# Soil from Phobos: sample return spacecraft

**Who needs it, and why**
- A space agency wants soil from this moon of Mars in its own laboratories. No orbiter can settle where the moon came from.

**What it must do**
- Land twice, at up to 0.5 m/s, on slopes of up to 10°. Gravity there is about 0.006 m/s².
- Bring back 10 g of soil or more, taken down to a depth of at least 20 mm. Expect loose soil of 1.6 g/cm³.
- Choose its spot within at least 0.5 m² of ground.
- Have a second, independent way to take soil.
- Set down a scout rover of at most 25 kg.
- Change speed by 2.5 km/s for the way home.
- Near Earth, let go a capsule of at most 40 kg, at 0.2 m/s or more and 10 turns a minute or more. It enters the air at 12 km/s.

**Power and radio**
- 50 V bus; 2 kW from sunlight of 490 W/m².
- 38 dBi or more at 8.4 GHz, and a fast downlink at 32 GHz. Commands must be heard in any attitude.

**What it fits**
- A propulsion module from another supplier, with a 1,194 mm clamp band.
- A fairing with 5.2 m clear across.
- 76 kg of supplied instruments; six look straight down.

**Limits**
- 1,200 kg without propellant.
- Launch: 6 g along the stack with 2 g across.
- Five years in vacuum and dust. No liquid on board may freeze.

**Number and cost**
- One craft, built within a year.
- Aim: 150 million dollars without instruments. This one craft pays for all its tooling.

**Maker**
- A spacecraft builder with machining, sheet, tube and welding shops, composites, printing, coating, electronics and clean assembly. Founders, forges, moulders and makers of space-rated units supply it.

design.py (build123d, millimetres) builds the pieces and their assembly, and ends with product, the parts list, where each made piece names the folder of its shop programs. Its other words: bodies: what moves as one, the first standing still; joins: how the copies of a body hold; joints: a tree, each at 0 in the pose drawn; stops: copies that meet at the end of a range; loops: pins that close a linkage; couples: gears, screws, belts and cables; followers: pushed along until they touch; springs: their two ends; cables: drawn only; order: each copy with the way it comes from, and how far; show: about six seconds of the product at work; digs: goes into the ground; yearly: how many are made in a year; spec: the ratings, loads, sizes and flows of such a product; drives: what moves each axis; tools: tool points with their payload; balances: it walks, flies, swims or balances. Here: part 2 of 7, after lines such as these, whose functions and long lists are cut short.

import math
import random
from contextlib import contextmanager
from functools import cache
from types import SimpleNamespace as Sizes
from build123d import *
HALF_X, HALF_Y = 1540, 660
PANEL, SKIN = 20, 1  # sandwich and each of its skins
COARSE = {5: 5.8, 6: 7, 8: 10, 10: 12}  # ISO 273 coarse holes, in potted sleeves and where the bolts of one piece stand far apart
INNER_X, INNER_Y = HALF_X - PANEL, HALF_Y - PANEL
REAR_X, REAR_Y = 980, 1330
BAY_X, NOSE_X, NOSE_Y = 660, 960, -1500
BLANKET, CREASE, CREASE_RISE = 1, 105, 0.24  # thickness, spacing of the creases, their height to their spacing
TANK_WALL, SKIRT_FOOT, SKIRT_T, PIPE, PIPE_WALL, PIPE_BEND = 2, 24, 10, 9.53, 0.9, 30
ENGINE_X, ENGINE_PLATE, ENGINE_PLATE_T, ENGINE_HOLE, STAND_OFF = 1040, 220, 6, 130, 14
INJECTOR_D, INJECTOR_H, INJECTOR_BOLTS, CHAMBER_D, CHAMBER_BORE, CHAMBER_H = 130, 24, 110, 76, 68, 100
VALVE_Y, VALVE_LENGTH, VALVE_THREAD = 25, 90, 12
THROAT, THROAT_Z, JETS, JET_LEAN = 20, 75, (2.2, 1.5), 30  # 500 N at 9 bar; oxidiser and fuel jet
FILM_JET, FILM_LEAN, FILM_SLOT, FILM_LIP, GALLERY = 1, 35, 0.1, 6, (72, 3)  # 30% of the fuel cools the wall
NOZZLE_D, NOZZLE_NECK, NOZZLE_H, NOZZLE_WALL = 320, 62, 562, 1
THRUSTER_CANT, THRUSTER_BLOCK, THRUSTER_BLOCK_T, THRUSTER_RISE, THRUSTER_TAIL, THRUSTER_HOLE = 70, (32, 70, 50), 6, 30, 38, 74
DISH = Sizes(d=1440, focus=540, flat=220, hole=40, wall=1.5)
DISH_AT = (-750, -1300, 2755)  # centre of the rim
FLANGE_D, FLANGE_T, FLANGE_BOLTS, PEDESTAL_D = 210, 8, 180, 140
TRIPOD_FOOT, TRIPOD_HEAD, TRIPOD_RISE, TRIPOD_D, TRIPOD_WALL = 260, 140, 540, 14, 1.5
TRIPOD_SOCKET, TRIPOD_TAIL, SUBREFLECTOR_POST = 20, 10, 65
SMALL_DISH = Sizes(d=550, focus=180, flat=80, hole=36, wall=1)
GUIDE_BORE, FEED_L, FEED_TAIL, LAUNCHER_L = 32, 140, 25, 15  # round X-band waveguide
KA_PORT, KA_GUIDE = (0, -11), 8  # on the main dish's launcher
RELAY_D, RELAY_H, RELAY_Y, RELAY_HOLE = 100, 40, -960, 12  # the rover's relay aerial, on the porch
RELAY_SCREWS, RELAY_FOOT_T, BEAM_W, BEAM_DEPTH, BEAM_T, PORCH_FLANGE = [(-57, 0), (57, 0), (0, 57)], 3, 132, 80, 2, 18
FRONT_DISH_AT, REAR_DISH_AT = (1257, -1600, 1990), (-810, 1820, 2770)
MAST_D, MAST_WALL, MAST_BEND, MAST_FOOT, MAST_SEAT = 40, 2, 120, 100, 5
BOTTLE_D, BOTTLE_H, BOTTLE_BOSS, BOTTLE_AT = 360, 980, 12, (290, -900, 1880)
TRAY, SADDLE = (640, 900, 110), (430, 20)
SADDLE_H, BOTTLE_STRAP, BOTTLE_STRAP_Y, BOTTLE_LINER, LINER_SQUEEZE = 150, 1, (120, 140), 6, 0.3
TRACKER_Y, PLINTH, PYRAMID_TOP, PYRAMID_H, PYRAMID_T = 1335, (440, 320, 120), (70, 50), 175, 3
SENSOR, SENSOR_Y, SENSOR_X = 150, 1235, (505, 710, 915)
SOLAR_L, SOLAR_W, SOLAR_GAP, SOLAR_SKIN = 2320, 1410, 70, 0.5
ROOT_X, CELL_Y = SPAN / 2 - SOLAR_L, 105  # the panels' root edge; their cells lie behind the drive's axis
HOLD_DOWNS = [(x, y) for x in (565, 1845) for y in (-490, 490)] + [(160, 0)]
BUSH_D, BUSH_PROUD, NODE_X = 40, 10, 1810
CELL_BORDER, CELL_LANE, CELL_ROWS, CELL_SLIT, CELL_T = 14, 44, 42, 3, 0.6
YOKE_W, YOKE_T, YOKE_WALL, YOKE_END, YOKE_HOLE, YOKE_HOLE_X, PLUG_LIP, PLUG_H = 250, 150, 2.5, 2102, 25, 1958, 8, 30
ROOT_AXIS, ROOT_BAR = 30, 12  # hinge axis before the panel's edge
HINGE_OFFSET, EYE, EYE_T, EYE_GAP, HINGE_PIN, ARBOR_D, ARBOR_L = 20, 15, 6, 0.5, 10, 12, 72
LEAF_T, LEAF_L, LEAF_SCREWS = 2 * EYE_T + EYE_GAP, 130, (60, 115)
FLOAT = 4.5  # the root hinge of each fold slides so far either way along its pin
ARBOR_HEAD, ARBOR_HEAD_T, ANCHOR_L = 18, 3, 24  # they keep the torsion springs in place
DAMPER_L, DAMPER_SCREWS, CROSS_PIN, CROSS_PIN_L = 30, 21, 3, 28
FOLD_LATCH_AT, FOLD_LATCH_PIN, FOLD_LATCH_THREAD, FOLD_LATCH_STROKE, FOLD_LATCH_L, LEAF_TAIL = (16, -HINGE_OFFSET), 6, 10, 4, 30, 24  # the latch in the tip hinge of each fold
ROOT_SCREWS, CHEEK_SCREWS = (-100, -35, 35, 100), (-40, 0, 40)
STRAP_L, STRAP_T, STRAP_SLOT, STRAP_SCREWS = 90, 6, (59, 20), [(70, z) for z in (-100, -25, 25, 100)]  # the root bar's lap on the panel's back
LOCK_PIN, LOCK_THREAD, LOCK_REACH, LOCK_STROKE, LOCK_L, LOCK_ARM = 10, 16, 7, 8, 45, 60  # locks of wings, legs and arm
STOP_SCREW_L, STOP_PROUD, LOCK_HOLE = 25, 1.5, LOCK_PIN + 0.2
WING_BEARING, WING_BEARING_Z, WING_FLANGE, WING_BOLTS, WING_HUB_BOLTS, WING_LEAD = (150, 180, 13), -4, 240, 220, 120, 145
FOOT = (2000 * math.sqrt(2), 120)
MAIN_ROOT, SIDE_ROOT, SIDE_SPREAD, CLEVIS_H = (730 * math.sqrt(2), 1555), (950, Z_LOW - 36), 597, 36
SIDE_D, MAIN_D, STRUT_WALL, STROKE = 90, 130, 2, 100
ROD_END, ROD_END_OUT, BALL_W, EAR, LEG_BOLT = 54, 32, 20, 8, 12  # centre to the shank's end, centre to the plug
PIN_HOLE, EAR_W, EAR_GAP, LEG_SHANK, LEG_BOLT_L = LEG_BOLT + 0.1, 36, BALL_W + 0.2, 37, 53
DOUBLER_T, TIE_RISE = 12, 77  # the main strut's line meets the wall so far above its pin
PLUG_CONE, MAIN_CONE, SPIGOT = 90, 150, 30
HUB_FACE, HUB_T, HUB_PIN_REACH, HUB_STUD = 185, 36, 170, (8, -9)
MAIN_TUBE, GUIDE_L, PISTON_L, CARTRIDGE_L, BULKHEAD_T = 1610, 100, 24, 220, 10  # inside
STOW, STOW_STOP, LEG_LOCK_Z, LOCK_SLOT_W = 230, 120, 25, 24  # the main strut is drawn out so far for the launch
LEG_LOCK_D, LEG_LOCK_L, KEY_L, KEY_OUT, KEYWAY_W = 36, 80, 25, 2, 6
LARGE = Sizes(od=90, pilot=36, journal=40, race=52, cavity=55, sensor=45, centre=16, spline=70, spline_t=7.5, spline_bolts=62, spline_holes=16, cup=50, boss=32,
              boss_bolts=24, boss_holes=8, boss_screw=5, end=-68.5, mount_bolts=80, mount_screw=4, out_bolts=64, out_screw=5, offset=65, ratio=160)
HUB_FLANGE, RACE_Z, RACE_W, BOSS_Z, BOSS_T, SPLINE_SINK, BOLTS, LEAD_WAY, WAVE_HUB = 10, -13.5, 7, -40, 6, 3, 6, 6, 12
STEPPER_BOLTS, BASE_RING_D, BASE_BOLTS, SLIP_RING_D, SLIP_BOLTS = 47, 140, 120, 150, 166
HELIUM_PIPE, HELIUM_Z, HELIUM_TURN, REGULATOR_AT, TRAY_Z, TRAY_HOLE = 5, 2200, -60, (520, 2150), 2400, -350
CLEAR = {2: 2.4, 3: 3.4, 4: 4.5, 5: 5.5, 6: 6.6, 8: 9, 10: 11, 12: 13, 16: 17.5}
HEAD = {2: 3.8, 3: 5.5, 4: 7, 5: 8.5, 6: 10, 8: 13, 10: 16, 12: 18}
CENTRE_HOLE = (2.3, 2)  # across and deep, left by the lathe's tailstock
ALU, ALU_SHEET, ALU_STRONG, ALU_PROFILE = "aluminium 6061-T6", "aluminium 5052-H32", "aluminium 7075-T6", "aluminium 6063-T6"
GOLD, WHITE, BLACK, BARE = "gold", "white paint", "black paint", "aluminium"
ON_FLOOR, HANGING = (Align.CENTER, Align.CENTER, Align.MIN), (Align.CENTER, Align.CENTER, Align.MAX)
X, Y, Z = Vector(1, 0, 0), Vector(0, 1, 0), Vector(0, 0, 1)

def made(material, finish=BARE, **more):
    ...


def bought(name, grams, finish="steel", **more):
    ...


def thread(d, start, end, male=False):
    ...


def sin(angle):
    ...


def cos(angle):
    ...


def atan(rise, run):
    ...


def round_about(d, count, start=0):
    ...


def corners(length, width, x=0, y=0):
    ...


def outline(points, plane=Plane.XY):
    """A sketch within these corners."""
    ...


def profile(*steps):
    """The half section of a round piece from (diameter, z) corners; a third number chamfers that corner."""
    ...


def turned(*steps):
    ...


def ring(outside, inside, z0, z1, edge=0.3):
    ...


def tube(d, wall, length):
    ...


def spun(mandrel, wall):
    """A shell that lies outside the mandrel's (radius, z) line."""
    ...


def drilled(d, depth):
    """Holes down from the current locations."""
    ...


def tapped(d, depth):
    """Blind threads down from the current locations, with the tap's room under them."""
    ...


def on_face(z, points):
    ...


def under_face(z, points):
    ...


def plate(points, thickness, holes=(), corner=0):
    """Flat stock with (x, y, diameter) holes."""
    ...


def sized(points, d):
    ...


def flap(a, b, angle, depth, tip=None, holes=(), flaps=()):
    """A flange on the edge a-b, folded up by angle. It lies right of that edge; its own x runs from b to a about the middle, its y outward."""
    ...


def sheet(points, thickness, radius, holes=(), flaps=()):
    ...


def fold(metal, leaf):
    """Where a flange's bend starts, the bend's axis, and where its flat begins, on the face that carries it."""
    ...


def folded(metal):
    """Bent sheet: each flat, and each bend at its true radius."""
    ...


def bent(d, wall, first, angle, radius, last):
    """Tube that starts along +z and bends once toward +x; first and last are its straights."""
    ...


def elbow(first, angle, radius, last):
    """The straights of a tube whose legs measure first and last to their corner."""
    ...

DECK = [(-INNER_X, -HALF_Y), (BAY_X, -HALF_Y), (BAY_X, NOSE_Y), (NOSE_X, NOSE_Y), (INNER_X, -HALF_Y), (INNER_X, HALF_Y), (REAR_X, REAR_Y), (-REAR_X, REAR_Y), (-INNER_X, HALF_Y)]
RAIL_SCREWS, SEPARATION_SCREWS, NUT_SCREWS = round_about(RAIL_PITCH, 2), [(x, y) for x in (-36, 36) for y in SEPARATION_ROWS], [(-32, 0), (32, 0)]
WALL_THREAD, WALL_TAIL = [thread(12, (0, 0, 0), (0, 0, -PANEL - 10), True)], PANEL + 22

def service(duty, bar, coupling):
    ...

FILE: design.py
def service_valve(d):
    """The cap covers a coupling of this diameter."""
    return turned((0, -WALL_TAIL), (8, -WALL_TAIL), (8, -PANEL - 10), (12, -PANEL - 10, 0.8), (12, 0), (26, 0), (26, 10, 1), (d, 10), (d, 22), (d + 6, 22, 1), (d + 6, 44, 2), (0, 44))


@service("oxidiser fill and drain", 22, "M18 x 1.5")
def make_oxidiser_fill_valve():
    return service_valve(18)


@service("oxidiser vent", 22, "M14 x 1.5")
def make_oxidiser_vent_valve():
    return service_valve(14)


@service("fuel fill and drain", 22, "M20 x 1.5 left-hand")
def make_fuel_fill_valve():
    return service_valve(20)

@service("fuel vent", 22, "M16 x 1.5 left-hand")
def make_fuel_vent_valve():
    return service_valve(16)


@service("helium fill", 310, "M10 x 1")
def make_helium_fill_valve():
    return service_valve(10)


@bought("arming socket with its plug, 2 contacts of 10 A, M12 bulkhead thread", 45, "red plastic", threads=WALL_THREAD)
def make_arming_plug():
    return turned((0, -WALL_TAIL), (9, -WALL_TAIL), (9, -PANEL - 10), (12, -PANEL - 10, 0.8), (12, 0), (22, 0), (22, 4), (16, 4), (16, 12), (24, 12, 1), (24, 40, 2), (0, 40))


ENGINE_SCREWS, INJECTOR_SCREWS = corners(ENGINE_PLATE - 30, ENGINE_PLATE - 30), round_about(INJECTOR_BOLTS, 4, 45)


@made(ALU)
def make_engine_plate():
    """It is the deck's heat shield too: polished, and neither painted nor anodised, it throws back the glow of chamber and nozzle."""
    return plate(corners(ENGINE_PLATE, ENGINE_PLATE), ENGINE_PLATE_T, [(0, 0, 92), *sized(ENGINE_SCREWS, CLEAR[8]), *sized(INJECTOR_SCREWS, CLEAR[6])], 12)


@made("titanium grade 2", "titanium")
def make_stand_off():
    """Four of them part the injector from its plate; with their screws they pass 0.3 W a kelvin."""
    return ring(11, CLEAR[6], 0, STAND_OFF)


@made("titanium grade 5", "titanium")
def make_injector():
    """Its two jets lean together and meet in the chamber. A third hole meters fuel into the gallery round its lip, and the slot there spreads it over the wall as a cooling film."""
    lip, face = CHAMBER_BORE - 2 * FILM_SLOT, INJECTOR_H + FILM_LIP
    with BuildPart() as part:
        revolve(profile((0, 0), (INJECTOR_D, 0, 0.5), (INJECTOR_D, 8, 0.5), (CHAMBER_D, 8), (CHAMBER_D, INJECTOR_H), (lip, INJECTOR_H), (lip, face, 0.3), (0, face)), Axis.Z)
        with on_face(8, INJECTOR_SCREWS):
            drilled(6, 8)
        with under_face(0, [(-VALVE_Y, 0), (VALVE_Y, 0)]):
            tapped(12, VALVE_THREAD + 3)
        for s, d in zip((-1, 1), JETS):
            with Locations(Pos(s * VALVE_Y, 0, VALVE_THREAD + 4) * Rot(0, 180 - s * JET_LEAN, 0)):
                drilled(d, INJECTOR_H)
        with Locations(Pos((lip + GALLERY[0]) / 4, 0, INJECTOR_H) * Rot(0, FILM_LEAN, 0) * Pos(0, 0, 1)):
            drilled(FILM_JET, 11)
    return part.part


@made("tantalum", "light grey silicide")
def make_chamber():
    """The film holds its head end near 150 C and its throat near 1,300 C, where the wall sheds the heat by radiation."""
    return turned((GALLERY[0], 0), (CHAMBER_D, 0), (CHAMBER_D, THROAT_Z - 25), (NOZZLE_NECK, THROAT_Z - 3), (NOZZLE_NECK, CHAMBER_H), (48, CHAMBER_H), (THROAT, THROAT_Z + 3), (THROAT, THROAT_Z - 3),
                  (CHAMBER_BORE, THROAT_Z - 30), (CHAMBER_BORE, GALLERY[1]), GALLERY)


# The bell is spun on a mandrel of short cones
NOZZLE = [(24, 1), (NOZZLE_NECK / 2 - 1, 1)] + [(NOZZLE_NECK / 2 + 1 + (NOZZLE_D - NOZZLE_NECK - 4) / 2 * (1 - (1 - k / 14) ** 1.3), 3 + (NOZZLE_H - 3) * k / 14) for k in range(15)]


@made("tantalum", "light grey silicide", inside="black silicide")
def make_nozzle():
    return spun(NOZZLE, NOZZLE_WALL)


@bought("solenoid propellant valve 28 V 30 W, 22 bar, with metal face seal, heater 5 W, thermostat and thermal fuse", 450, "titanium", material="titanium grade 2", threads=[thread(12, (0, 0, 0), (0, 0, VALVE_THREAD), True)])
def make_engine_valve():
    return turned((4, VALVE_THREAD), (12, VALVE_THREAD, 0.8), (12, 0), (40, 0, 2), (40, -65, 2), (18, -65), (18, -VALVE_LENGTH), (PIPE + 0.1, -VALVE_LENGTH), (PIPE + 0.1, 10 - VALVE_LENGTH), (4, 10 - VALVE_LENGTH))


THRUSTER_SCREWS, BLOCK_SCREWS, THRUSTER_INLETS = [(-27, 0), (27, 0)], [(-18, -22), (-18, 22)], [(-7, 0), (7, 0)]
THRUSTER_SHEET = sheet(corners(*THRUSTER_BLOCK[:2], -THRUSTER_BLOCK[0] / 2), THRUSTER_BLOCK_T, 8, sized(BLOCK_SCREWS, CLEAR[6]),
                       [flap((0, -THRUSTER_BLOCK[1] / 2), (0, THRUSTER_BLOCK[1] / 2), THRUSTER_CANT, THRUSTER_BLOCK[2], holes=[(0, THRUSTER_RISE, 28)])])
THRUSTER_SEAT = fold(THRUSTER_SHEET, THRUSTER_SHEET.flaps[0])[2] * Pos(0, THRUSTER_RISE, THRUSTER_BLOCK_T)


@made(ALU_SHEET, WHITE)
def make_thruster_block():
    """Its thruster fires over the foot, toward -x; behind it the inlets stand free for the weld head."""
    with BuildPart() as part:
        add(folded(THRUSTER_SHEET))
        with Locations(*[THRUSTER_SEAT * Pos(x, y) for x, y in THRUSTER_SCREWS]):
            drilled(4, THRUSTER_BLOCK_T)
    return part.part


@bought("bipropellant thruster 20 N with valves, 28 V, and valve heater 3 W with thermostat and thermal fuse", 330, "light grey paint", inside=BLACK)
def make_thruster():
    """One tube stub takes oxidiser, the other fuel."""
    with BuildPart() as part:
        add(plate(corners(66, 30), 3, sized(THRUSTER_SCREWS, CLEAR[4]), 6))
        revolve(profile((0, -24), (26, -24, 1), (26, 24, 2), (18, 28), (12, 42), (30, 62), (42, 84), (40, 84), (28, 62), (8, 42), (0, 42)), Axis.Z)
        with on_face(-24, THRUSTER_INLETS):
            Cylinder(HELIUM_PIPE / 2, THRUSTER_TAIL - 24, align=HANGING)
    return part.part


# ---------------------------------------------------------------- antennas and outer fittings

def paraboloid(size, rings):
    """A dish with a flat hub. It is spun on a mandrel of short cones"""
    radii = [size.flat / 2 + (size.d - size.flat) / 2 * k / rings for k in range(rings + 1)]
    return [(size.hole / 2, size.wall), *((r, size.wall + (r * r - radii[0] ** 2) / (4 * size.focus)) for r in radii)]


DISH_LINE, SMALL_DISH_LINE = paraboloid(DISH, 20), paraboloid(SMALL_DISH, 10)
SUBREFLECTOR_LINE = [(5, 1), (20, 1), (42, 5), (64, 13), (85, 24)]
DISH_SEAT_Y = DISH_AT[1] + round(DISH_LINE[-1][1])
PEDESTAL_L, FLANGE_SCREWS = -HALF_Y - DISH_SEAT_Y - 2 * FLANGE_T, round_about(FLANGE_BOLTS, 6)


STRUT_Z = DISH.wall + (TRIPOD_FOOT ** 2 - DISH.flat ** 2 / 4) / (4 * DISH.focus)
TRIPOD_LEAN, TRIPOD_L = atan(TRIPOD_FOOT - TRIPOD_HEAD, TRIPOD_RISE - STRUT_Z), math.hypot(TRIPOD_FOOT - TRIPOD_HEAD, TRIPOD_RISE - STRUT_Z)
TRIPOD_SEATS = [Rot(0, 0, 120 * k) * Pos(TRIPOD_FOOT, 0, STRUT_Z) * Rot(0, -TRIPOD_LEAN, 0) for k in range(3)]


@made(ALU_SHEET, WHITE)
def make_main_dish():
    """The tripod's sockets are potted in its three holes."""
    with BuildPart() as part:
        add(spun(DISH_LINE, DISH.wall))
        with Locations(*TRIPOD_SEATS):
            Cylinder(TRIPOD_SOCKET / 2, 4 * TRIPOD_TAIL, mode=Mode.SUBTRACT)
    return part.part


@made(ALU)
def make_dish_flange():
    bore = PEDESTAL_D - 6
    with BuildPart() as part:
        revolve(profile((bore - 12, 0, 0.5), (FLANGE_D, 0, 0.5), (FLANGE_D, FLANGE_T, 0.5), (bore - 0.3, FLANGE_T), (bore - 0.3, FLANGE_T + 25, 1), (bore - 12, FLANGE_T + 25, 0.5)), Axis.Z)
        with on_face(FLANGE_T, FLANGE_SCREWS):
            drilled(CLEAR[6], FLANGE_T)
    return part.part


@made(ALU, GOLD)
def make_pedestal():
    return tube(PEDESTAL_D, 3, PEDESTAL_L)


@made(ALU, WHITE, inside=BLACK)
def make_feed_horn():
    """X and Ka band: its throat is the round guide."""
    return turned((GUIDE_BORE, 0), (60, 0, 0.5), (60, 40), (124, 215), (124, 230, 0.5), (118, 230), (50, 44), (50, 40), (GUIDE_BORE, 40))


@bought("end launcher, coaxial socket to round waveguide 32, X band, 100 W", 40, "gold")
def make_launcher():
    """Its body shorts the guide's end, and its probe stands in the guide."""
    return turned((0, -LAUNCHER_L), (10, -LAUNCHER_L, 0.5), (10, -3), (GUIDE_BORE + 3, -3), (GUIDE_BORE + 3, 0), (GUIDE_BORE - 0.06, 0), (GUIDE_BORE - 0.06, 12, 0.5), (3, 12), (3, 22), (0, 22))


@bought("dual-band end launcher to round waveguide 32: X-band coaxial socket, Ka-band port WR28, 100 W", 70, "gold")
def make_dual_band_launcher():
    with BuildPart() as part:
        add(make_launcher())
        with on_face(0, [KA_PORT]):
            Cylinder(KA_GUIDE / 2, LAUNCHER_L, align=HANGING)
    return part.part


@made(ALU, WHITE)
def make_tripod_socket():
    return turned((0, -TRIPOD_TAIL - 3), (TRIPOD_SOCKET - 0.06, -TRIPOD_TAIL - 3, 1), (TRIPOD_SOCKET - 0.06, 16, 1), (TRIPOD_D + 0.06, 16, 0.5), (TRIPOD_D + 0.06, -TRIPOD_TAIL), (0, -TRIPOD_TAIL))


@made(ALU, WHITE)
def make_tripod_strut():
    with BuildPart() as part:
        add(Pos(0, 0, -TRIPOD_TAIL) * tube(TRIPOD_D, TRIPOD_WALL, TRIPOD_L + 2 * TRIPOD_TAIL))
        split(bisect_by=Plane((0, 0, TRIPOD_L), z_dir=(sin(TRIPOD_LEAN), 0, cos(TRIPOD_LEAN))), keep=Keep.BOTTOM)
    return part.part


@made(ALU, WHITE)
def make_tripod_head():
    with BuildPart() as part:
        with BuildSketch() as sketch:
            RegularPolygon(TRIPOD_HEAD + 26, 3)
            fillet(sketch.vertices(), 10)
            RegularPolygon(TRIPOD_HEAD - 8, 3, mode=Mode.SUBTRACT)
            with PolarLocations(TRIPOD_HEAD / 4, 3, 60):
                Rectangle(TRIPOD_HEAD / 2, 12)
            Circle(20)
        extrude(amount=3)
    return part.part


@made(ALU_SHEET, WHITE)
def make_subreflector():
    return spun(SUBREFLECTOR_LINE, SMALL_DISH.wall)


@made(ALU, WHITE)
def make_subreflector_post():
    """It holds the subreflector with one focus on the dish's and the other in the horn's mouth."""
    return turned((0, -3), (9.8, -3, 0.5), (9.8, 0), (30, 0, 0.5), (30, SUBREFLECTOR_POST, 0.5), (0, SUBREFLECTOR_POST))


@made(ALU_SHEET, "dark grey paint", inside=WHITE)
def make_small_dish():
    return spun(SMALL_DISH_LINE, SMALL_DISH.wall)


@made(ALU, "dark grey paint")
def make_small_feed():
    """A waveguide with a flange behind the dish; its tail is the mast's spigot."""
    tail, outside = -FEED_TAIL, MAST_D - 4.2
    return turned((GUIDE_BORE, tail), (outside, tail, 0.8), (outside, -MAST_SEAT), (SMALL_DISH.flat, -MAST_SEAT, 0.5), (SMALL_DISH.flat, 0, 0.5), (outside, 0), (outside, FEED_L, 0.5), (GUIDE_BORE, FEED_L, 0.3))


@bought("splash plate 64 on its dielectric cone, for round waveguide 32, X band", 70, "dark grey paint")
def make_splash_plate():
    """It stands at the dish's focus, and throws the guide's wave back onto the dish."""
    focus = SMALL_DISH.focus - FEED_L - 2
    return turned((0, -20), (GUIDE_BORE - 0.06, -12), (GUIDE_BORE - 0.06, 0), (GUIDE_BORE + 4, 0), (62, focus), (64, focus), (64, focus + 2), (0, focus + 2))


@bought("S-band relay radio with patch aerial 100, 28 V 5 W", 380, BLACK)
def make_relay_aerial():
    reach = RELAY_SCREWS[1][0] + 8
    with BuildPart() as part:
        add(plate([(-reach, -8), (reach, -8), (reach, 6), (6, reach), (-6, reach), (-reach, 6)], RELAY_FOOT_T, sized(RELAY_SCREWS, CLEAR[5]), 5))
        revolve(profile((0, 0), (RELAY_D, 0), (RELAY_D, RELAY_H, 14), (0, RELAY_H)), Axis.Z)
    return part.part


@bought("X-band low-gain aerial, hemispherical, with coaxial socket, M12 bulkhead thread", 160, WHITE, threads=WALL_THREAD)
def make_low_gain_aerial():
    """Three of them cover the sky, so that the craft hears commands in any attitude."""
    return turned((0, -WALL_TAIL), (9, -WALL_TAIL), (9, -PANEL - 10), (12, -PANEL - 10, 0.8), (12, 0), (28, 0), (28, 25), (60, 40), (60, 62, 10), (0, 62))


MAST_SCREWS = round_about(MAST_FOOT - 22, 3, 90)


@made(ALU, GOLD)
def make_mast_foot():
    with BuildPart() as part:
        revolve(profile((24, 0, 0.5), (MAST_FOOT, 0, 0.5), (MAST_FOOT, MAST_SEAT, 0.5), (MAST_D - 4.2, MAST_SEAT), (MAST_D - 4.2, MAST_SEAT + 25, 1), (24, MAST_SEAT + 25, 0.5)), Axis.Z)
        with on_face(MAST_SEAT, MAST_SCREWS):
            drilled(CLEAR[6], MAST_SEAT)
    return part.part


SMALL_DEPTH = round(SMALL_DISH_LINE[-1][1]) + MAST_SEAT  # from the rim back to the mast's end
REAR_MAST_L = REAR_DISH_AT[1] - SMALL_DEPTH - REAR_Y - MAST_SEAT
CORNER_OUT = (Vector(*DECK[4]) - Vector(*DECK[3])).cross(Z).normalized()
MAST_FIRST = 170
MAST_ROOT = Vector(*DECK[3], FRONT_DISH_AT[2]) + Z.cross(CORNER_OUT) * ((FRONT_DISH_AT[0] - (MAST_FIRST + MAST_SEAT) * CORNER_OUT.X - NOSE_X) / Z.cross(CORNER_OUT).X)
FRONT_MAST_BEND = (MAST_FIRST, atan(CORNER_OUT.X, -CORNER_OUT.Y), MAST_BEND, (MAST_ROOT + CORNER_OUT * (MAST_FIRST + MAST_SEAT)).Y - FRONT_DISH_AT[1] - SMALL_DEPTH)


@made("aluminium 6061-T4", GOLD)
def make_front_mast():
    return bent(MAST_D, MAST_WALL, *elbow(*FRONT_MAST_BEND))


@made(ALU, "dark grey paint")
def make_rear_mast():
    return tube(MAST_D, MAST_WALL, REAR_MAST_L)


SADDLE_Y, SADDLE_SCREWS = (-200, 280), [(-SADDLE[0] / 2 + 12, 0), (SADDLE[0] / 2 - 12, 0)]
TRAY_EDGES = corners(*TRAY[:2])
TRAY_SHEET = sheet(TRAY_EDGES, 1.5, 2, [(0, TRAY_HOLE, 20), *((x, y, CLEAR[8]) for x, _ in SADDLE_SCREWS for y in SADDLE_Y)],
                   [flap((TRAY[0] / 2, -TRAY[1] / 2), (TRAY[0] / 2, TRAY[1] / 2 - 4), 90, TRAY[2]), flap((TRAY[0] / 2 - 4, TRAY[1] / 2), (-TRAY[0] / 2, TRAY[1] / 2), 90, TRAY[2] / 2)])
BOTTLE_STAND = -HALF_Y - BOTTLE_AT[1] - TRAY_SHEET.t


@made(ALU_SHEET, GOLD)
def make_bottle_tray():
    return folded(TRAY_SHEET)


BOTTLE_SEAT, STRAP_END = BOTTLE_D / 2 + BOTTLE_LINER * (1 - LINER_SQUEEZE), BOTTLE_STRAP_Y[0] - 12
STRAP_SEATS = [Pos(s * BOTTLE_SEAT, y, 0) * Rot(0, 90 * s, 0) for s in (1, -1) for y in BOTTLE_STRAP_Y]


@made(ALU, GOLD)
def make_bottle_saddle():
    """Its foot is at y = 0, and the strap is screwed to its two sides."""
    half = [(SADDLE[0] / 2, 0), (SADDLE[0] / 2, 14), (BOTTLE_SEAT, 14), (BOTTLE_SEAT, SADDLE_H)]
    with BuildPart() as part:
        with BuildSketch() as sketch:
            add(outline(half + [(-x, y) for x, y in half[::-1]]))
            fillet([v for v in sketch.vertices() if v.Y == 14 and abs(v.X) < SADDLE[0] / 2], 6)
            with Locations((0, BOTTLE_STAND)):
                Circle(BOTTLE_SEAT, mode=Mode.SUBTRACT)
            with Locations(*[(s * 140, 55) for s in (1, -1)]):
                Circle(26, mode=Mode.SUBTRACT)
        extrude(amount=SADDLE[1] / 2, both=True)
        with Locations(*[Pos(x, 14, 0) * Rot(-90, 0, 0) for x, _ in SADDLE_SCREWS]):
            drilled(CLEAR[8], 14)
        with Locations(*STRAP_SEATS):
            tapped(6, 14)
    return part.part


@made("stainless steel 304", "copper")
def make_bottle_strap():
    """It is drawn down on the liner and screwed to the saddle, under the bottle's blanket"""
    with BuildPart() as part:
        with BuildSketch():
            for radius, mode in ((BOTTLE_SEAT + BOTTLE_STRAP, Mode.ADD), (BOTTLE_SEAT, Mode.SUBTRACT)):
                with Locations((0, BOTTLE_STAND - radius)):
                    SlotCenterToCenter(2 * radius, 2 * radius, rotation=90, mode=mode)
            with Locations((0, STRAP_END)):
                Rectangle(2 * BOTTLE_D, 2 * BOTTLE_D, align=(Align.CENTER, Align.MAX), mode=Mode.SUBTRACT)
        extrude(amount=SADDLE[1] / 2, both=True)
        with Locations(*[at * Pos(0, 0, BOTTLE_STRAP) for at in STRAP_SEATS]):
            drilled(CLEAR[6], BOTTLE_STRAP)
    return part.part


@bought("firm silicone sponge strip 20 x 6, adhesive on both faces", 70, "copper", material="foam")
def make_bottle_liner():
    """It gives as the filled bottle grows by 0.9 in radius and 1.2 along each half."""
    return tube(BOTTLE_D + 2 * BOTTLE_LINER, BOTTLE_LINER, SADDLE[1])


@bought("carbon-wrapped helium bottle 80 l, 310 bar, in its polyimide wrap", 17000, "copper", material="titanium grade 2")
def make_helium_bottle():
    with BuildPart() as part:
        for wall, mode in ((0, Mode.ADD), (6, Mode.SUBTRACT)):
            with BuildSketch(Plane.XZ) as sketch:
                with Locations((0, wall)):
                    Rectangle(BOTTLE_D / 2 - wall, BOTTLE_H - 2 * wall, align=(Align.MIN, Align.MIN))
                low, high = sketch.vertices().group_by(Axis.X)[-1].sort_by(Axis.Y)
                fillet(low, 130 - wall)
                fillet(high, 45 - wall)
            revolve(axis=Axis.Z, mode=mode)
        Cylinder(14, BOTTLE_BOSS, align=HANGING)
        with under_face(-BOTTLE_BOSS, [(0, 0)]):
            drilled(HELIUM_PIPE + 0.1, 2 * BOTTLE_BOSS)
    return part.part


def bottle_creases(grow):
    """Rows of nodes on a crumpled half cylinder about y, grown outward. It lies on the bottle at both ends, and on the straps."""
    luck, count, rows, start = random.Random(BOTTLE_D), 12, [], BOTTLE_AT[2] - TRAY_Z
    hems = [start + 135, *(y + s * 15 for y in SADDLE_Y for s in (-1, 1)), start + BOTTLE_H - 50]
    for a, b in zip(hems[::2], hems[1::2]):
        steps = round((b - a) / 55)
        for k in range(steps + 1):
            y, loose, row = a + (b - a) * k / steps, 0 < k < steps, []
            base = (BOTTLE_D / 2 if round(y) in (hems[0], hems[-1]) else BOTTLE_SEAT + BOTTLE_STRAP) / cos(90 / count)
            for n in range(count + 1):
                free = loose * sin(180 * n / count)
                angle, radius = 180 * (n + free * luck.uniform(-0.25, 0.25)) / count, base + grow + free * luck.uniform(2, 16)
                row.append((round(radius * cos(angle), 3), round(y + free * luck.uniform(-14, 14), 3), round(radius * sin(angle), 3)))
            rows.append(row)
    return rows


def facets(rows):
    """The triangles between rows of nodes."""
    quads = [(i + j, a[j], b[j], b[j + 1], a[j + 1]) for i, (a, b) in enumerate(zip(rows, rows[1:])) for j in range(len(a) - 1)]
    return [three for k, p, q, r, s in quads for three in (((p, q, r), (p, r, s)) if k % 2 else ((p, q, s), (q, r, s)))]


def faceted(faces):
    return Solid(Shell([Face(Wire.make_polygon(points)) for points in faces])).fix()


@made("fabric", "copper")
def make_bottle_blanket():
    """Polyimide insulation over the bottle's sunlit half and its straps."""
    inner, outer = bottle_creases(0), bottle_creases(BLANKET)
    hems = [pick(outer) + pick(inner)[::-1] for pick in (lambda rows: rows[0], lambda rows: rows[-1][::-1], lambda rows: [row[0] for row in rows[::-1]], lambda rows: [row[-1] for row in rows])]
    with BuildPart() as part:
        add(faceted([*facets(outer), *(three[::-1] for three in facets(inner)), *hems]))
    return part.part


def pyramid_sheet():
    """Top, four slopes and their plinth from one blank; each side stands on a foot of its own."""
    (top_x, top_y), metal, floor = PYRAMID_TOP, sheet(corners(*PYRAMID_TOP), PYRAMID_T, PYRAMID_T, flaps=[]), -PYRAMID_H - PLINTH[2]
    for k, (a, b) in enumerate(zip(metal.points, metal.points[1:] + metal.points[:1])):
        wide, run = (PLINTH[0], (PLINTH[1] - top_y) / 2) if k % 2 == 0 else (PLINTH[1], (PLINTH[0] - top_x) / 2)
        slope, depth = atan(PYRAMID_H, run), math.hypot(PYRAMID_H, run)
        edge = lambda y, half=wide / 2: ((half, y), (-half, y))
        side = flap(a, b, -slope, depth, wide, [(0, depth / 2, 24), *sized([(x, depth / 2) for x, _ in NUT_SCREWS], CLEAR[6])] if k % 2 else [])
        drop = (fold(metal, side)[2] * fold(metal, flap(*edge(depth), slope - 90, 1))[2]).position.Z - floor
        foot = flap(*edge(drop), 90, 20, holes=sized([(s * (wide / 2 - 40), 10) for s in (-1, 1)], COARSE[5]))
        side.flaps = [flap(*edge(depth), slope - 90, drop, flaps=[foot])]
        metal.flaps.append(side)
    return metal


PYRAMID_SHEET = pyramid_sheet()


@made(ALU_SHEET, GOLD)
def make_tracker_pyramid():
    return folded(PYRAMID_SHEET)


@bought("star tracker with baffle, 28 V 6 W", 1500, WHITE, inside=BLACK)
def make_star_tracker():
    with BuildPart() as part:
        add(plate(corners(84, 56), 4, sized(NUT_SCREWS, CLEAR[6]), 8))
        revolve(profile((0, 0), (48, 0), (48, 70), (96, 95), (100, 205), (94, 205), (88, 100), (0, 100)), Axis.Z)
    return part.part


SENSOR_SCREWS = [(-SENSOR / 2 - 9, 0), (SENSOR / 2 + 9, 0)]


@bought("sun sensor and deck camera unit, 28 V 2 W", 1400, WHITE)
def make_deck_sensor():
    with BuildPart() as part:
        Box(SENSOR, SENSOR, SENSOR, align=ON_FLOOR)
        chamfer(part.edges().group_by(Axis.Z)[-1], 8)
        add(plate(corners(SENSOR + 34, 30), 4, sized(SENSOR_SCREWS, CLEAR[5]), 6))
        with Locations(Pos(0, SENSOR / 2, SENSOR / 2) * Rot(-90, 0, 0)):
            drilled(60, 12)
    return part.part


# ---------------------------------------------------------------- wings

@bought("thin-film solar cell sheet 2290 x 670, 42 strings, 55 V", 900, "#38332f plastic", material="PET")
def make_cell_sheet():
    """Half a panel's cells, in rows, with room left round the hold-downs, hinges and centre lane."""
    y0, y1, x0, x1 = CELL_LANE / 2, SOLAR_W / 2 - CELL_BORDER, CELL_BORDER, SOLAR_L - CELL_BORDER
    (inner_x, hole_y), outer_x, pitch = HOLD_DOWNS[1], HOLD_DOWNS[3][0], (x1 - x0) / CELL_ROWS
    bare = [corners(110, 100, inner_x, hole_y - 10), corners(150, 42, inner_x - 105, hole_y + 22), corners(105, 90, outer_x, hole_y), corners(60, 130, outer_x - 23, hole_y - 45),
            corners(220, 115, HOLD_DOWNS[4][0]), corners(90, 120, NODE_X), corners(215, 90, 0, y1), corners(110, 50, 140, y1), corners(215, 60, SOLAR_L, y1)]
    with BuildPart() as part:
        with BuildSketch():
            add(outline(corners(x1 - x0, y1 - y0, (x0 + x1) / 2, (y0 + y1) / 2)))
            for points in bare:
                add(outline(points), mode=Mode.SUBTRACT)
            with Locations(*[(x0 + pitch * k, (y0 + y1) / 2 - 3) for k in range(1, CELL_ROWS)]):
                Rectangle(CELL_SLIT, y1 - y0 - 100, mode=Mode.SUBTRACT)
        extrude(amount=CELL_T / 2, both=True)
    return part.part


@made(ALU, WHITE, inside=BLACK)
def make_hold_down_bush():
    top = PANEL + BUSH_PROUD
    return turned((32, -BUSH_PROUD, 0.5), (BUSH_D, -BUSH_PROUD, 1), (BUSH_D, PANEL), (56, PANEL), (56, PANEL + 2), (BUSH_D, PANEL + 2), (BUSH_D, top, 0.5), (32, top, 0.5))


@bought("hold-down with aramid tie and thermal knife, 8 kN, 28 V 15 W", 90, BLACK)
def make_hold_down():
    """In a bush of the panel that lies outermost when folded. Its tie runs through the three bushes to the post; cut here, it stays with the post."""
    return turned((0, -14), (BUSH_D, -14, 2), (BUSH_D, 0), (31.9, 0), (31.9, 30, 1), (0, 30))


DAMPER_HOLES = [(0, -DAMPER_SCREWS / 2), (0, DAMPER_SCREWS / 2)]
TIP_HINGE, ROOT_HINGE = Sizes(t=LEAF_T, play=0.2, screw=25, tail=LEAF_TAIL), Sizes(t=2 * EYE_T + FLOAT, play=FLOAT, screw=30, tail=0)
FOLD_LATCH_SEAT, FOLD_LATCH_HOLE = (-FOLD_LATCH_AT[0], FOLD_LATCH_AT[1]), FOLD_LATCH_PIN + 0.2


def cross_hole(z):
    """For the dowel that locks a hinge pin to its outboard eye."""
    with Locations((0, 0, z)):
        Cylinder(CROSS_PIN / 2, 4 * EYE, rotation=(0, 90, 0), mode=Mode.SUBTRACT)

def lapped_leaf(hinge, holes=()):
    """The pin is the z axis. Two leaves lap at their eyes, and their heels butt when the wing is open."""
    near, far = PANEL / 2 - HINGE_OFFSET, -PANEL / 2 - HINGE_OFFSET
    with BuildPart() as part:
        with BuildSketch() as sketch:
            Polygon((-LEAF_L, far), (hinge.tail, far), (hinge.tail, near), (-LEAF_L, near), align=None)
            Circle(EYE)
            fillet([v for v in sketch.vertices() if abs(v.Y - near) < 0.01 and -EYE < v.X < 0], 4)
            fillet(sketch.vertices().sort_by_distance((0, -EYE))[0], 3.5)
            Circle(HINGE_PIN / 2, mode=Mode.SUBTRACT)
        extrude(amount=hinge.t)
        with BuildSketch(Plane.XY.offset(EYE_T)):
            if hinge.tail:
                Rectangle(2 * hinge.tail, LEAF_L)
            else:
                Circle(EYE + 5)
        extrude(amount=hinge.t, mode=Mode.SUBTRACT)
        with on_face(hinge.t, [(-u, -HINGE_OFFSET) for u in LEAF_SCREWS]):
            drilled(CLEAR[5], hinge.t)
        for x, y, d in holes:
            with on_face(EYE_T, [(x, y)]):
                drilled(d, EYE_T)
        cross_hole(EYE_T / 2)
    return part.part


def arbor_pin(hinge, free_end, tip):
    """Its arbor carries the spring or the damper's rotor; free_end and tip are the corners of its two ends."""
    with BuildPart() as part:
        revolve(profile(*free_end, (ARBOR_D, -hinge.play, 0.3), (HINGE_PIN - 0.04, -hinge.play), (HINGE_PIN - 0.04, hinge.t + 1, 0.5), *tip), Axis.Z)
        cross_hole(hinge.t - EYE_T / 2)
    return part.part


@made(ALU_STRONG, WHITE)
def make_hinge_leaf():
    """At the tip of a fold, where the damper is; this hinge locates the panel along the span. One leaf carries the latch, and the other's tail has the hole for its pin."""
    return lapped_leaf(TIP_HINGE, [*sized(DAMPER_HOLES, 3), (*FOLD_LATCH_SEAT, FOLD_LATCH_THREAD), (*FOLD_LATCH_AT, FOLD_LATCH_HOLE)])


@made("alloy steel 42CrMo4", "nickel")
def make_hinge_pin():
    return arbor_pin(TIP_HINGE, [(0, CENTRE_HOLE[1] - ARBOR_L), (CENTRE_HOLE[0], -ARBOR_L), (ARBOR_D, -ARBOR_L, 0.5)], [(0, TIP_HINGE.t + 1)])


@made(ALU_STRONG, WHITE)
def make_floating_leaf():
    """At the root of a fold, where the spring is. Its float takes 1 mm of scatter in the panels' length, and 2.7 for 50 K between them."""
    return lapped_leaf(ROOT_HINGE)


@made("alloy steel 42CrMo4", "nickel")
def make_floating_pin():
    """Its head keeps the spring on the arbor."""
    neck, tip = ARBOR_HEAD_T - ARBOR_L, ROOT_HINGE.t + 1
    return arbor_pin(ROOT_HINGE, [(0, -ARBOR_L), (ARBOR_HEAD, -ARBOR_L, 0.5), (ARBOR_HEAD, neck, 0.3), (ARBOR_D, neck)], [(CENTRE_HOLE[0], tip), (0, tip - CENTRE_HOLE[1])])


TIP_HINGE.leaf, TIP_HINGE.pin, ROOT_HINGE.leaf, ROOT_HINGE.pin = make_hinge_leaf, make_hinge_pin, make_floating_leaf, make_floating_pin


def torsion_spring(wire, length):
    mean = 2 * (HINGE_OFFSET - PANEL / 2) - wire
    with BuildPart() as part:
        add(ring(mean + wire - 0.2, mean - wire, -length - 2, -2))
        for s, z in ((1, -length - 2 + wire / 2 + 0.4), (-1, -2 - wire / 2 - 0.4)):
            with Locations(Pos(0, -mean / 2, z) * Rot(0, 90 * s, 0)):
                Cylinder(wire / 2, SPRING_LEG[wire, s], align=ON_FLOOR)
    return part.part


SPRING_LEG = {(2.5, 1): 60, (2.5, -1): 60, (3.5, 1): 60, (3.5, -1): 36}


@bought("torsion spring 2.5 x 20, 18 coils, wound 90 degrees as fitted: 0.6 N m open, 1.7 folded", 45, material="stainless spring steel 301")
def make_panel_spring():
    return torsion_spring(2.5, 48)


@bought("torsion spring 3.5 x 20, 18 coils, wound 80 degrees as fitted: 2.1 N m open, 4.6 folded", 80, material="stainless spring steel 301")
def make_root_spring():
    return torsion_spring(3.5, 66)


# The wings open in free fall; on Earth they hang from a rig. The detent holds the root hinge while its two locks go home, and a fold on its heels while its latch drops in.
DAMPER, FOLD_DAMPER = (f"rotary viscous damper {rate} N m s with end detent (torque hinge), holds 15 N m" for rate in (40, 10))


@bought(DAMPER, 70)
def make_damper_case():
    with BuildPart() as part:
        add(ring(2 * EYE - 1, 15.1, -DAMPER_L, 0))
        with on_face(0, DAMPER_HOLES):
            drilled(CLEAR[3], DAMPER_L)
    return part.part


@bought(DAMPER, 15)
def make_damper_rotor():
    return ring(15, ARBOR_D + 0.03, -DAMPER_L, -0.5)


@bought(FOLD_DAMPER, 70)
def make_fold_damper_case():
    """The root hinge's damper with a thinner fluid, for the weaker spring of a fold."""
    return make_damper_case()


@bought(FOLD_DAMPER, 15)
def make_fold_damper_rotor():
    return make_damper_rotor()


FOLD_LATCH = "indexing plunger 6 x 4 with chamfered, adjustable, dry-lubricated pin and knob, M10 x 6, stainless, spring 3 to 6 N, bears 3 kN across"


@bought(FOLD_LATCH, 25, threads=[thread(FOLD_LATCH_THREAD, (0, 0, 0), (0, 0, -EYE_T), True)])
def make_fold_latch():
    """It stands beside the damper, in the gap between two panels."""
    return turned((FOLD_LATCH_PIN, -EYE_T), (FOLD_LATCH_THREAD, -EYE_T, 0.8), (FOLD_LATCH_THREAD, 0), (13, 0), (13, FOLD_LATCH_L, 1), (FOLD_LATCH_PIN, FOLD_LATCH_L))


@bought(FOLD_LATCH, 20)
def make_fold_latch_pin():
    """As the fold opens, the other leaf's tail comes from +x and pushes it back by its chamfer. On the ground it is drawn by its knob."""
    d, tip, top = FOLD_LATCH_PIN - 0.04, -EYE_T - FOLD_LATCH_STROKE, FOLD_LATCH_L + 10
    with BuildPart() as part:
        revolve(profile((0, tip), (d, tip), (d, FOLD_LATCH_L), (14, FOLD_LATCH_L, 1), (14, top, 1), (0, top)), Axis.Z)
        extrude(outline([(0.5 - d / 2, tip), (d / 2 + 0.1, tip), (d / 2 + 0.1, -EYE_T)], Plane.XZ), d, both=True, mode=Mode.SUBTRACT)
    return part.part


YOKE_START = INNER_X - LARGE.end + SPLINE_SINK  # the drive's output face
YOKE_L, YOKE_ROOM = YOKE_END - YOKE_START - PLUG_LIP, (YOKE_W - 2 * YOKE_WALL, YOKE_T - 2 * YOKE_WALL)
SLIP_SCREWS, WING_HUB_SCREWS, YOKE_CABLE, YOKE_CABLE_D = round_about(SLIP_RING_D - 22, 3, 60), round_about(WING_HUB_BOLTS, BOLTS, 30), (62, 0), 14


@made(ALU_PROFILE, WHITE)
def make_yoke():
    """A box section along z; x is the wing's width."""
    with BuildPart() as part:
        with BuildSketch():
            RectangleRounded(YOKE_W, YOKE_T, YOKE_WALL + 3)
            RectangleRounded(*YOKE_ROOM, 3, mode=Mode.SUBTRACT)
        extrude(amount=YOKE_L)
        for s in (1, -1):
            with Locations(Pos(0, s * YOKE_T / 2, YOKE_HOLE_X - YOKE_START - PLUG_LIP) * Rot(-90 * s, 0, 0)):
                drilled(YOKE_HOLE, YOKE_WALL)
            with Locations(*[Pos(s * YOKE_W / 2, y, YOKE_L - PLUG_H / 2 + 4) * Rot(0, 90 * s, 0) for y in CHEEK_SCREWS]):
                drilled(CLEAR[6], YOKE_WALL)
    return part.part


def yoke_plug():
    with BuildPart() as part:
        with BuildSketch():
            RectangleRounded(YOKE_W, YOKE_T, YOKE_WALL + 3)
        extrude(amount=PLUG_LIP)
        with BuildSketch(Plane.XY.offset(PLUG_LIP)):
            RectangleRounded(YOKE_ROOM[0] - 0.3, YOKE_ROOM[1] - 0.3, 4)
            RectangleRounded(YOKE_ROOM[0] - 36, YOKE_ROOM[1] - 8, 12, mode=Mode.SUBTRACT)
        extrude(amount=PLUG_H - PLUG_LIP)
    return part.part


@made(ALU, WHITE)
def make_yoke_root():
    with BuildPart() as part:
        add(yoke_plug())
        with on_face(PLUG_LIP, [(0, 0)]):
            drilled(LARGE.pilot, PLUG_LIP)
        with on_face(PLUG_LIP, round_about(LARGE.out_bolts, BOLTS, 30)):
            drilled(CLEAR[LARGE.out_screw], PLUG_LIP)
        with on_face(PLUG_LIP, SLIP_SCREWS):
            drilled(CLEAR[4], PLUG_LIP)
        with on_face(PLUG_LIP, WING_HUB_SCREWS):
            drilled(CLEAR[8], PLUG_LIP)
        with on_face(PLUG_LIP, [YOKE_CABLE]):
            drilled(YOKE_CABLE_D, PLUG_LIP)
    return part.part


@made(ALU, WHITE)
def make_yoke_end():
    with BuildPart() as part:
        add(yoke_plug())
        for s in (1, -1):
            with Locations(*[Pos(s * (YOKE_ROOM[0] / 2 - 0.15), y, PLUG_LIP + PLUG_H / 2 - 4) * Rot(0, 90 * s, 0) for y in CHEEK_SCREWS]):
                drilled(6, 18)
    return part.part


ROOT_PIN = (ROOT_X - ROOT_AXIS, CELL_Y + PANEL / 2 + HINGE_OFFSET)  # in the wing's frame
CHEEK_BOLT_X = YOKE_END - PLUG_H / 2 + 4 - ROOT_PIN[0]
ANCHOR = (-28, PANEL / 2 - HINGE_OFFSET - 3)


@made(ALU_STRONG, WHITE)
def make_yoke_cheek():
    """The root pin is the z axis. The notch's floor takes the root bar's stop screw when the wing is open, and its side stops the folded bar."""
    low, face, side = -ROOT_PIN[1] - 55, -HINGE_OFFSET - PANEL / 2 - STOP_PROUD, HINGE_OFFSET - PANEL / 2
    points = [(CHEEK_BOLT_X - 14, low), (CHEEK_BOLT_X + 20, low), (ROOT_AXIS - 2, face - 18), (ROOT_AXIS + 1, face), (side, face), (side, 6), (side - STRAP_T, 16), (side - STRAP_T, ROOT_AXIS - 2),
              (-8, ROOT_AXIS - 2), (CHEEK_BOLT_X - 14, -55)]
    holes = [(0, 0, HINGE_PIN), (*ANCHOR, 6), (0, -LOCK_ARM, LOCK_THREAD), *sized(DAMPER_HOLES, 3), *((CHEEK_BOLT_X, y - ROOT_PIN[1], CLEAR[6]) for y in CHEEK_SCREWS)]
    return plate(points, EYE_T, holes, 3.5)


ROOT_INNER, NEAR_FACE, FAR_FACE = YOKE_W / 2 + EYE_T + EYE_GAP, PANEL / 2 - HINGE_OFFSET, -PANEL / 2 - HINGE_OFFSET
ROOT_BACK, ROOT_TAIL = ROOT_AXIS - ROOT_BAR, CROSS_PIN_L / 2
STOP_SEATS = [Pos(ROOT_AXIS - ROOT_BAR / 2, FAR_FACE, s * (YOKE_W + EYE_T) / 2) * Rot(90, 0, 0) for s in (1, -1)]
ROOT_STRAP = [(ROOT_AXIS, FAR_FACE), (ROOT_AXIS, NEAR_FACE), (ROOT_AXIS + STRAP_L, NEAR_FACE), (ROOT_AXIS + STRAP_L, NEAR_FACE + STRAP_T)]
ROOT_EAR = [*ROOT_STRAP, (ROOT_BACK + 6, NEAR_FACE + STRAP_T), (12, 12), (-ROOT_TAIL, 12), (-ROOT_TAIL, -LOCK_ARM - ROOT_TAIL), (ROOT_TAIL, -LOCK_ARM - ROOT_TAIL), (ROOT_TAIL, FAR_FACE)]


@made(ALU_STRONG, WHITE)
def make_root_bar():
    """Screwed to the middle panel's root edge and back; the root pins are on the z axis, and the locks enter the tails of its ears.
    The wing springs at about 2 Hz, so that a touchdown at 0.3 m/s gives 200 N m here: 1.7 kN on each lock.
    With the wing open and the locks home, its two stop screws are run down on the cheeks until the pins stand free in their holes."""
    with BuildPart() as part:
        extrude(outline([*ROOT_STRAP, (ROOT_BACK, NEAR_FACE + STRAP_T), (ROOT_BACK, FAR_FACE)]), ROOT_INNER, both=True)
        for s in (1, -1):
            extrude(outline(ROOT_EAR, Plane.XY.offset(s * ROOT_INNER)), s * EYE_T)
            cross_hole(s * (ROOT_INNER + EYE_T / 2))
            with Locations((ROOT_AXIS, NEAR_FACE, s * STRAP_SLOT[0])):
                Box(3 * STRAP_L, STRAP_T, STRAP_SLOT[1], align=(Align.CENTER, Align.MIN, Align.CENTER), mode=Mode.SUBTRACT)  # for the spring's leg and the cable
        Cylinder(HINGE_PIN / 2, 2 * YOKE_W, mode=Mode.SUBTRACT)
        with Locations((0, -LOCK_ARM)):
            Cylinder(LOCK_HOLE / 2, 2 * YOKE_W, mode=Mode.SUBTRACT)
        with Locations(*STOP_SEATS):
            drilled(6, PANEL + STRAP_T)
        with Locations(*[Pos(ROOT_AXIS, -HINGE_OFFSET, z) * Rot(0, 90, 0) for z in ROOT_SCREWS]):
            drilled(CLEAR[5], ROOT_BAR)
        with Locations(*[Pos(ROOT_AXIS + x, NEAR_FACE + STRAP_T, z) * Rot(-90, 0, 0) for x, z in STRAP_SCREWS]):
            drilled(CLEAR[6], STRAP_T)
    return part.part


WING_LOCK = "locking pin actuator 10 x 8, M16 x 6, 28 V, 60 N, latching at both ends, bears 8 kN across"


def lock_case(nose, d, length):
    return turned((LOCK_PIN, -nose), (LOCK_THREAD, -nose, 0.8), (LOCK_THREAD, 0), (d, 0), (d, length, 2), (0, length), (0, 20 + LOCK_STROKE), (LOCK_PIN, 20 + LOCK_STROKE))


def lock_bolt(nose):
    """Its tapered tip finds the hole."""
    tip = -nose - LOCK_REACH
    return turned((0, tip), (LOCK_PIN - 0.06, tip, 1.5), (LOCK_PIN - 0.06, 20), (0, 20))


@bought(WING_LOCK, 120, threads=[thread(LOCK_THREAD, (0, 0, 0), (0, 0, -EYE_T), True)])
def make_wing_lock():
    return lock_case(EYE_T, 26, LOCK_L)


@bought(WING_LOCK, 20)
def make_wing_lock_pin():
    return lock_bolt(EYE_T)


# ---------------------------------------------------------------- legs

V_LENGTH, V_SLOPE = math.dist(FOOT, SIDE_ROOT), atan(SIDE_ROOT[1] - FOOT[1], FOOT[0] - SIDE_ROOT[0])
V_HALF, SIDE_LENGTH = atan(SIDE_SPREAD, V_LENGTH), math.hypot(SIDE_SPREAD, V_LENGTH)
SIDE_TUBE = SIDE_LENGTH - HUB_FACE - ROD_END_OUT - 2 * PLUG_CONE
HUB_AT = Pos(FOOT[0], 0, FOOT[1]) * Rot(0, V_SLOPE, 0)  # in the leg's frame
# The main strut's pin lies on the line from its root to the apex, so that the three struts meet in one point and the hub bears no moment
MAIN_RISE = atan(MAIN_ROOT[1] - FOOT[1], FOOT[0] - MAIN_ROOT[0]) - V_SLOPE
HUB_PIN = (-HUB_PIN_REACH * cos(MAIN_RISE), HUB_PIN_REACH * sin(MAIN_RISE))
MAIN_PIN, STUD_AT = ((HUB_AT * Pos(x, 0, z)).position for x, z in (HUB_PIN, HUB_STUD))
MAIN_LENGTH = (Vector(MAIN_ROOT[0], 0, MAIN_ROOT[1]) - MAIN_PIN).length
GUIDE_Z = ROD_END_OUT + MAIN_CONE + MAIN_TUBE  # along the main strut from its foot
LEG_SPRING = Sizes(wire=6.5, outer=110, coils=15, free=455, fitted=STOW + STOW_STOP)  # 112 N on a leg that is open, 356 stowed; the cartridge takes up the swing in 5 mm
PISTON_TOP = GUIDE_Z - GUIDE_L - LEG_SPRING.fitted
PISTON_TUBE = MAIN_LENGTH - ROD_END_OUT - PLUG_CONE - PISTON_TOP
ROD_END_NAME = "rod end M12 with wide-angle spherical plain bearing"


@bought(ROD_END_NAME, 85, threads=[thread(12, (0, 0, -20), (0, 0, -ROD_END), True)])
def make_rod_end():
    """Its eye is about the y axis; its shank points to -z."""
    with BuildPart() as part:
        Cylinder(16, 12, rotation=(90, 0, 0))
        revolve(profile((0, -12), (11.8, -12), (11.8, -19), (12, -20), (12, -ROD_END, 0.8), (0, -ROD_END)), Axis.Z)
        Sphere(11.15, mode=Mode.SUBTRACT)
    return part.part


@bought(ROD_END_NAME, 25)
def make_rod_end_ball():
    with BuildPart() as part:
        Sphere(11.1)
        Box(30, 16, 30, mode=Mode.INTERSECT)
        Cylinder(7.5, BALL_W, rotation=(90, 0, 0))
        Cylinder(LEG_BOLT / 2 + 0.03, 30, rotation=(90, 0, 0), mode=Mode.SUBTRACT)
    return part.part


@bought("close-tolerance socket bolt M12 x 53 with a ground shank 12 x 37, A286", 65, threads=[thread(LEG_BOLT, (0, 0, -LEG_SHANK), (0, 0, -LEG_BOLT_L), True)])
def make_pivot_bolt():
    """Ears and ball ride on its plain shank, which ends inside the washer."""
    with BuildPart() as part:
        revolve(profile((0, -LEG_BOLT_L), (LEG_BOLT, -LEG_BOLT_L, 0.8), (LEG_BOLT, -LEG_SHANK), (LEG_BOLT - 0.02, -LEG_SHANK), (LEG_BOLT - 0.02, 0), (HEAD[LEG_BOLT], 0), (HEAD[LEG_BOLT], LEG_BOLT, 1.2), (0, LEG_BOLT)), Axis.Z)
        with BuildSketch(Plane.XY.offset(LEG_BOLT)):
            RegularPolygon(5, 6, major_radius=False)
        extrude(amount=-6, mode=Mode.SUBTRACT)
    return part.part


def strut_cone(d, length):
    """A cone with a thread in its tip, at z = 0, and a spigot that is bonded into the tube."""
    fit = d - 2 * STRUT_WALL - 0.3
    return turned((12, 0, 0.8), (24, 0, 0.5), (d, length - 4), (d, length), (fit, length), (fit, length + SPIGOT, 1), (fit - 8, length + SPIGOT), (fit - 8, length - 8), (d / 4 + 2, 34), (12, 34))


@made(ALU_STRONG, "dark grey paint")
def make_strut_plug():
    return strut_cone(SIDE_D, PLUG_CONE)


@made(ALU_STRONG, "dark grey paint")
def make_absorber_cone():
    return strut_cone(MAIN_D, MAIN_CONE)


@made(ALU, BLACK)
def make_side_strut():
    return tube(SIDE_D, STRUT_WALL, SIDE_TUBE)


# Three grub screws pin the guide bush in the strut, so that a spent cartridge can be changed
GUIDE_SCREWS = [Rot(0, 0, 120 * k) * Pos(MAIN_D / 2, 0, -GUIDE_L / 2) * Rot(0, 90, 0) for k in range(3)]
LEG_LOCK, LEG_LOCK_NOSE = Pos(-MAIN_D / 2, 0, -LEG_LOCK_Z) * Rot(0, -90, 0), (MAIN_D - SIDE_D) // 2 - 1
LOCK_OPEN = GUIDE_Z - LEG_LOCK_Z - PISTON_TOP  # where the lock meets the piston tube of an open leg
LOCK_SLOT = (STROKE + LOCK_PIN + 0.6, LOCK_SLOT_W, LOCK_PIN / 2)
LEG_KEY, KEYWAY_Z, KEYWAY_L = Rot(0, 0, 180) * LEG_LOCK, LOCK_OPEN + (STROKE - STOW) / 2, STOW + STROKE + 2 * KEYWAY_W


@made(ALU, BLACK)
def make_main_strut():
    with BuildPart() as part:
        add(tube(MAIN_D, STRUT_WALL, MAIN_TUBE))
        with Locations(*[Pos(0, 0, MAIN_TUBE) * at for at in GUIDE_SCREWS]):
            drilled(6, 2 * STRUT_WALL)
        with Locations(Pos(0, 0, MAIN_TUBE) * LEG_LOCK):
            drilled(CLEAR[LOCK_THREAD], 2 * STRUT_WALL)
        with Locations(Pos(0, 0, MAIN_TUBE) * LEG_KEY):
            drilled(CLEAR[8], 2 * STRUT_WALL)
    return part.part


@made(ALU, "dark grey paint")
def make_piston_tube():
    """The lock stands in its hole for the launch. Once the leg is open it stands in the slot, which lets the absorber crush and keeps the leg from folding."""
    with BuildPart() as part:
        add(tube(SIDE_D, STRUT_WALL, PISTON_TUBE))
        with BuildSketch(Plane((-SIDE_D / 2, 0, LOCK_OPEN), Z, X)):
            with Locations((STROKE / 2, 0)):
                RectangleRounded(*LOCK_SLOT)
            with Locations((-STOW, 0)):
                Circle(LOCK_HOLE / 2)
        extrude(amount=SIDE_D / 4, mode=Mode.SUBTRACT)
        with BuildSketch(Plane((SIDE_D / 2, 0, KEYWAY_Z), Z, -X)):
            SlotOverall(KEYWAY_L, KEYWAY_W)
        extrude(amount=SIDE_D / 4, mode=Mode.SUBTRACT)
    return part.part


@made("spring steel", "steel")
def make_leg_spring():
    """Between guide bush and piston, it shortens the strut, which swings the leg out."""
    return tube(LEG_SPRING.outer, LEG_SPRING.wire, LEG_SPRING.fitted)


# The stowed spring presses its pin with 750 N in the tube's hole and in its own bore: 375 N to draw it if the faces run dry (friction 0.5)
LEG_ACTUATOR = "locking pin actuator 10 x 8 with geared motor and lead screw, M16 x 19, 28 V 12 W, 1,000 N, hardened dry-lubricated pin, bears 8 kN across"


@bought(LEG_ACTUATOR, 380, BLACK, threads=[thread(LOCK_THREAD, (0, 0, 0), (0, 0, -LEG_LOCK_NOSE), True)])
def make_leg_lock():
    return lock_case(LEG_LOCK_NOSE, LEG_LOCK_D, LEG_LOCK_L)


@bought(LEG_ACTUATOR, 28)
def make_leg_lock_pin():
    return lock_bolt(LEG_LOCK_NOSE)


@bought("dog-point set screw ISO 4028 M8 x 25, stainless", 7, threads=[thread(8, (0, 0, KEY_OUT), (0, 0, KEY_OUT - KEY_L + 4), True)])
def make_leg_key():
    """Its dog runs in the piston tube's keyway, and keeps the lock in line with its hole and its slot."""
    return turned((0, KEY_OUT), (8, KEY_OUT, 0.6), (8, KEY_OUT - KEY_L + 4), (5.5, KEY_OUT - KEY_L + 4), (5.5, KEY_OUT - KEY_L, 0.3), (0, KEY_OUT - KEY_L))


# What is bonded into a tube is turned to its measured bore; what slides in it has room for the bore's whole scatter
MAIN_FIT, MAIN_SLIDE = (MAIN_D - 2 * STRUT_WALL - play for play in (0.3, 1.2))


@made("phenolic laminate", "black plastic")
def make_guide_bush():
    """Its nose centres the spring, and stops the piston of a stowed leg."""
    nose, end = LEG_SPRING.outer - 2 * LEG_SPRING.wire - 2, -GUIDE_L - STOW_STOP
    with BuildPart() as part:
        revolve(profile((SIDE_D + 0.3, 10, 1), (MAIN_D, 10, 2), (MAIN_D, 0), (MAIN_SLIDE, 0), (MAIN_SLIDE, -GUIDE_L, 1), (nose, -GUIDE_L), (nose, end, 1), (SIDE_D + 0.3, end, 1)), Axis.Z)
        with Locations(*GUIDE_SCREWS):
            drilled(6, MAIN_D / 4)
        with Locations(LEG_LOCK):
            drilled(LOCK_THREAD, MAIN_D / 4)
        with Locations(LEG_KEY):
            drilled(8, MAIN_D / 4)
    return part.part


@made(ALU)
def make_piston():
    fit = SIDE_D - 2 * STRUT_WALL - 0.3
    return turned((8, -PISTON_L), (MAIN_SLIDE, -PISTON_L, 1), (MAIN_SLIDE, 0, 1), (fit, 0), (fit, SPIGOT, 1), (fit - 10, SPIGOT), (fit - 10, -PISTON_L + 8), (8, -PISTON_L + 8))


@bought("crushable aluminium foam cartridge 120 x 220, 12 kN", 550, "light grey paint", material="foam")
def make_crush_cartridge():
    """A push fit on the bulkhead's post, so that it stays there once it is short."""
    return tube(120, 40.5, CARTRIDGE_L)


@made(ALU)
def make_bulkhead():
    """Its post centres the cartridge and ends the stroke."""
    return turned((0, -BULKHEAD_T - 15), (MAIN_FIT, -BULKHEAD_T - 15, 1), (MAIN_FIT, 0, 1), (40, 0), (40, CARTRIDGE_L - STROKE, 2), (0, CARTRIDGE_L - STROKE))


SIDE_CLEVIS_SCREWS, MAIN_CLEVIS_SCREWS, CLEVIS_FOOT = corners(62, 56), corners(96, 64), 8
CLEVIS_W = EAR_GAP + 2 * EAR


@made(ALU_STRONG, GOLD)
def make_side_clevis():
    with BuildPart() as part:
        add(plate(corners(82, 76), CLEVIS_FOOT, sized(SIDE_CLEVIS_SCREWS, CLEAR[8]), 8))
        with BuildSketch(Plane.XY.offset(CLEVIS_FOOT)):
            with GridLocations(0, EAR_GAP + EAR, 1, 2):
                RectangleRounded(34, EAR, 2)
        extrude(amount=CLEVIS_H + 16 - CLEVIS_FOOT)
        with Locations((0, 0, CLEVIS_H)):
            Cylinder(PIN_HOLE / 2, CLEVIS_W, rotation=(90, 0, 0), mode=Mode.SUBTRACT)
    return part.part


MAIN_STAND = MAIN_ROOT[0] / math.sqrt(2) - HALF_Y - DOUBLER_T
CLEVIS_X, DOUBLER, DOUBLER_SCREWS = 15 - MAIN_STAND, corners(124, 222, 0, 39), [(x, y) for x in (-50, 50) for y in (-58, 60, 136)]
MAIN_SKEW = Pos(0, 0, MAIN_STAND) * Rot(0, 45, 0)  # the pin's place on the clevis; the pin lies along x
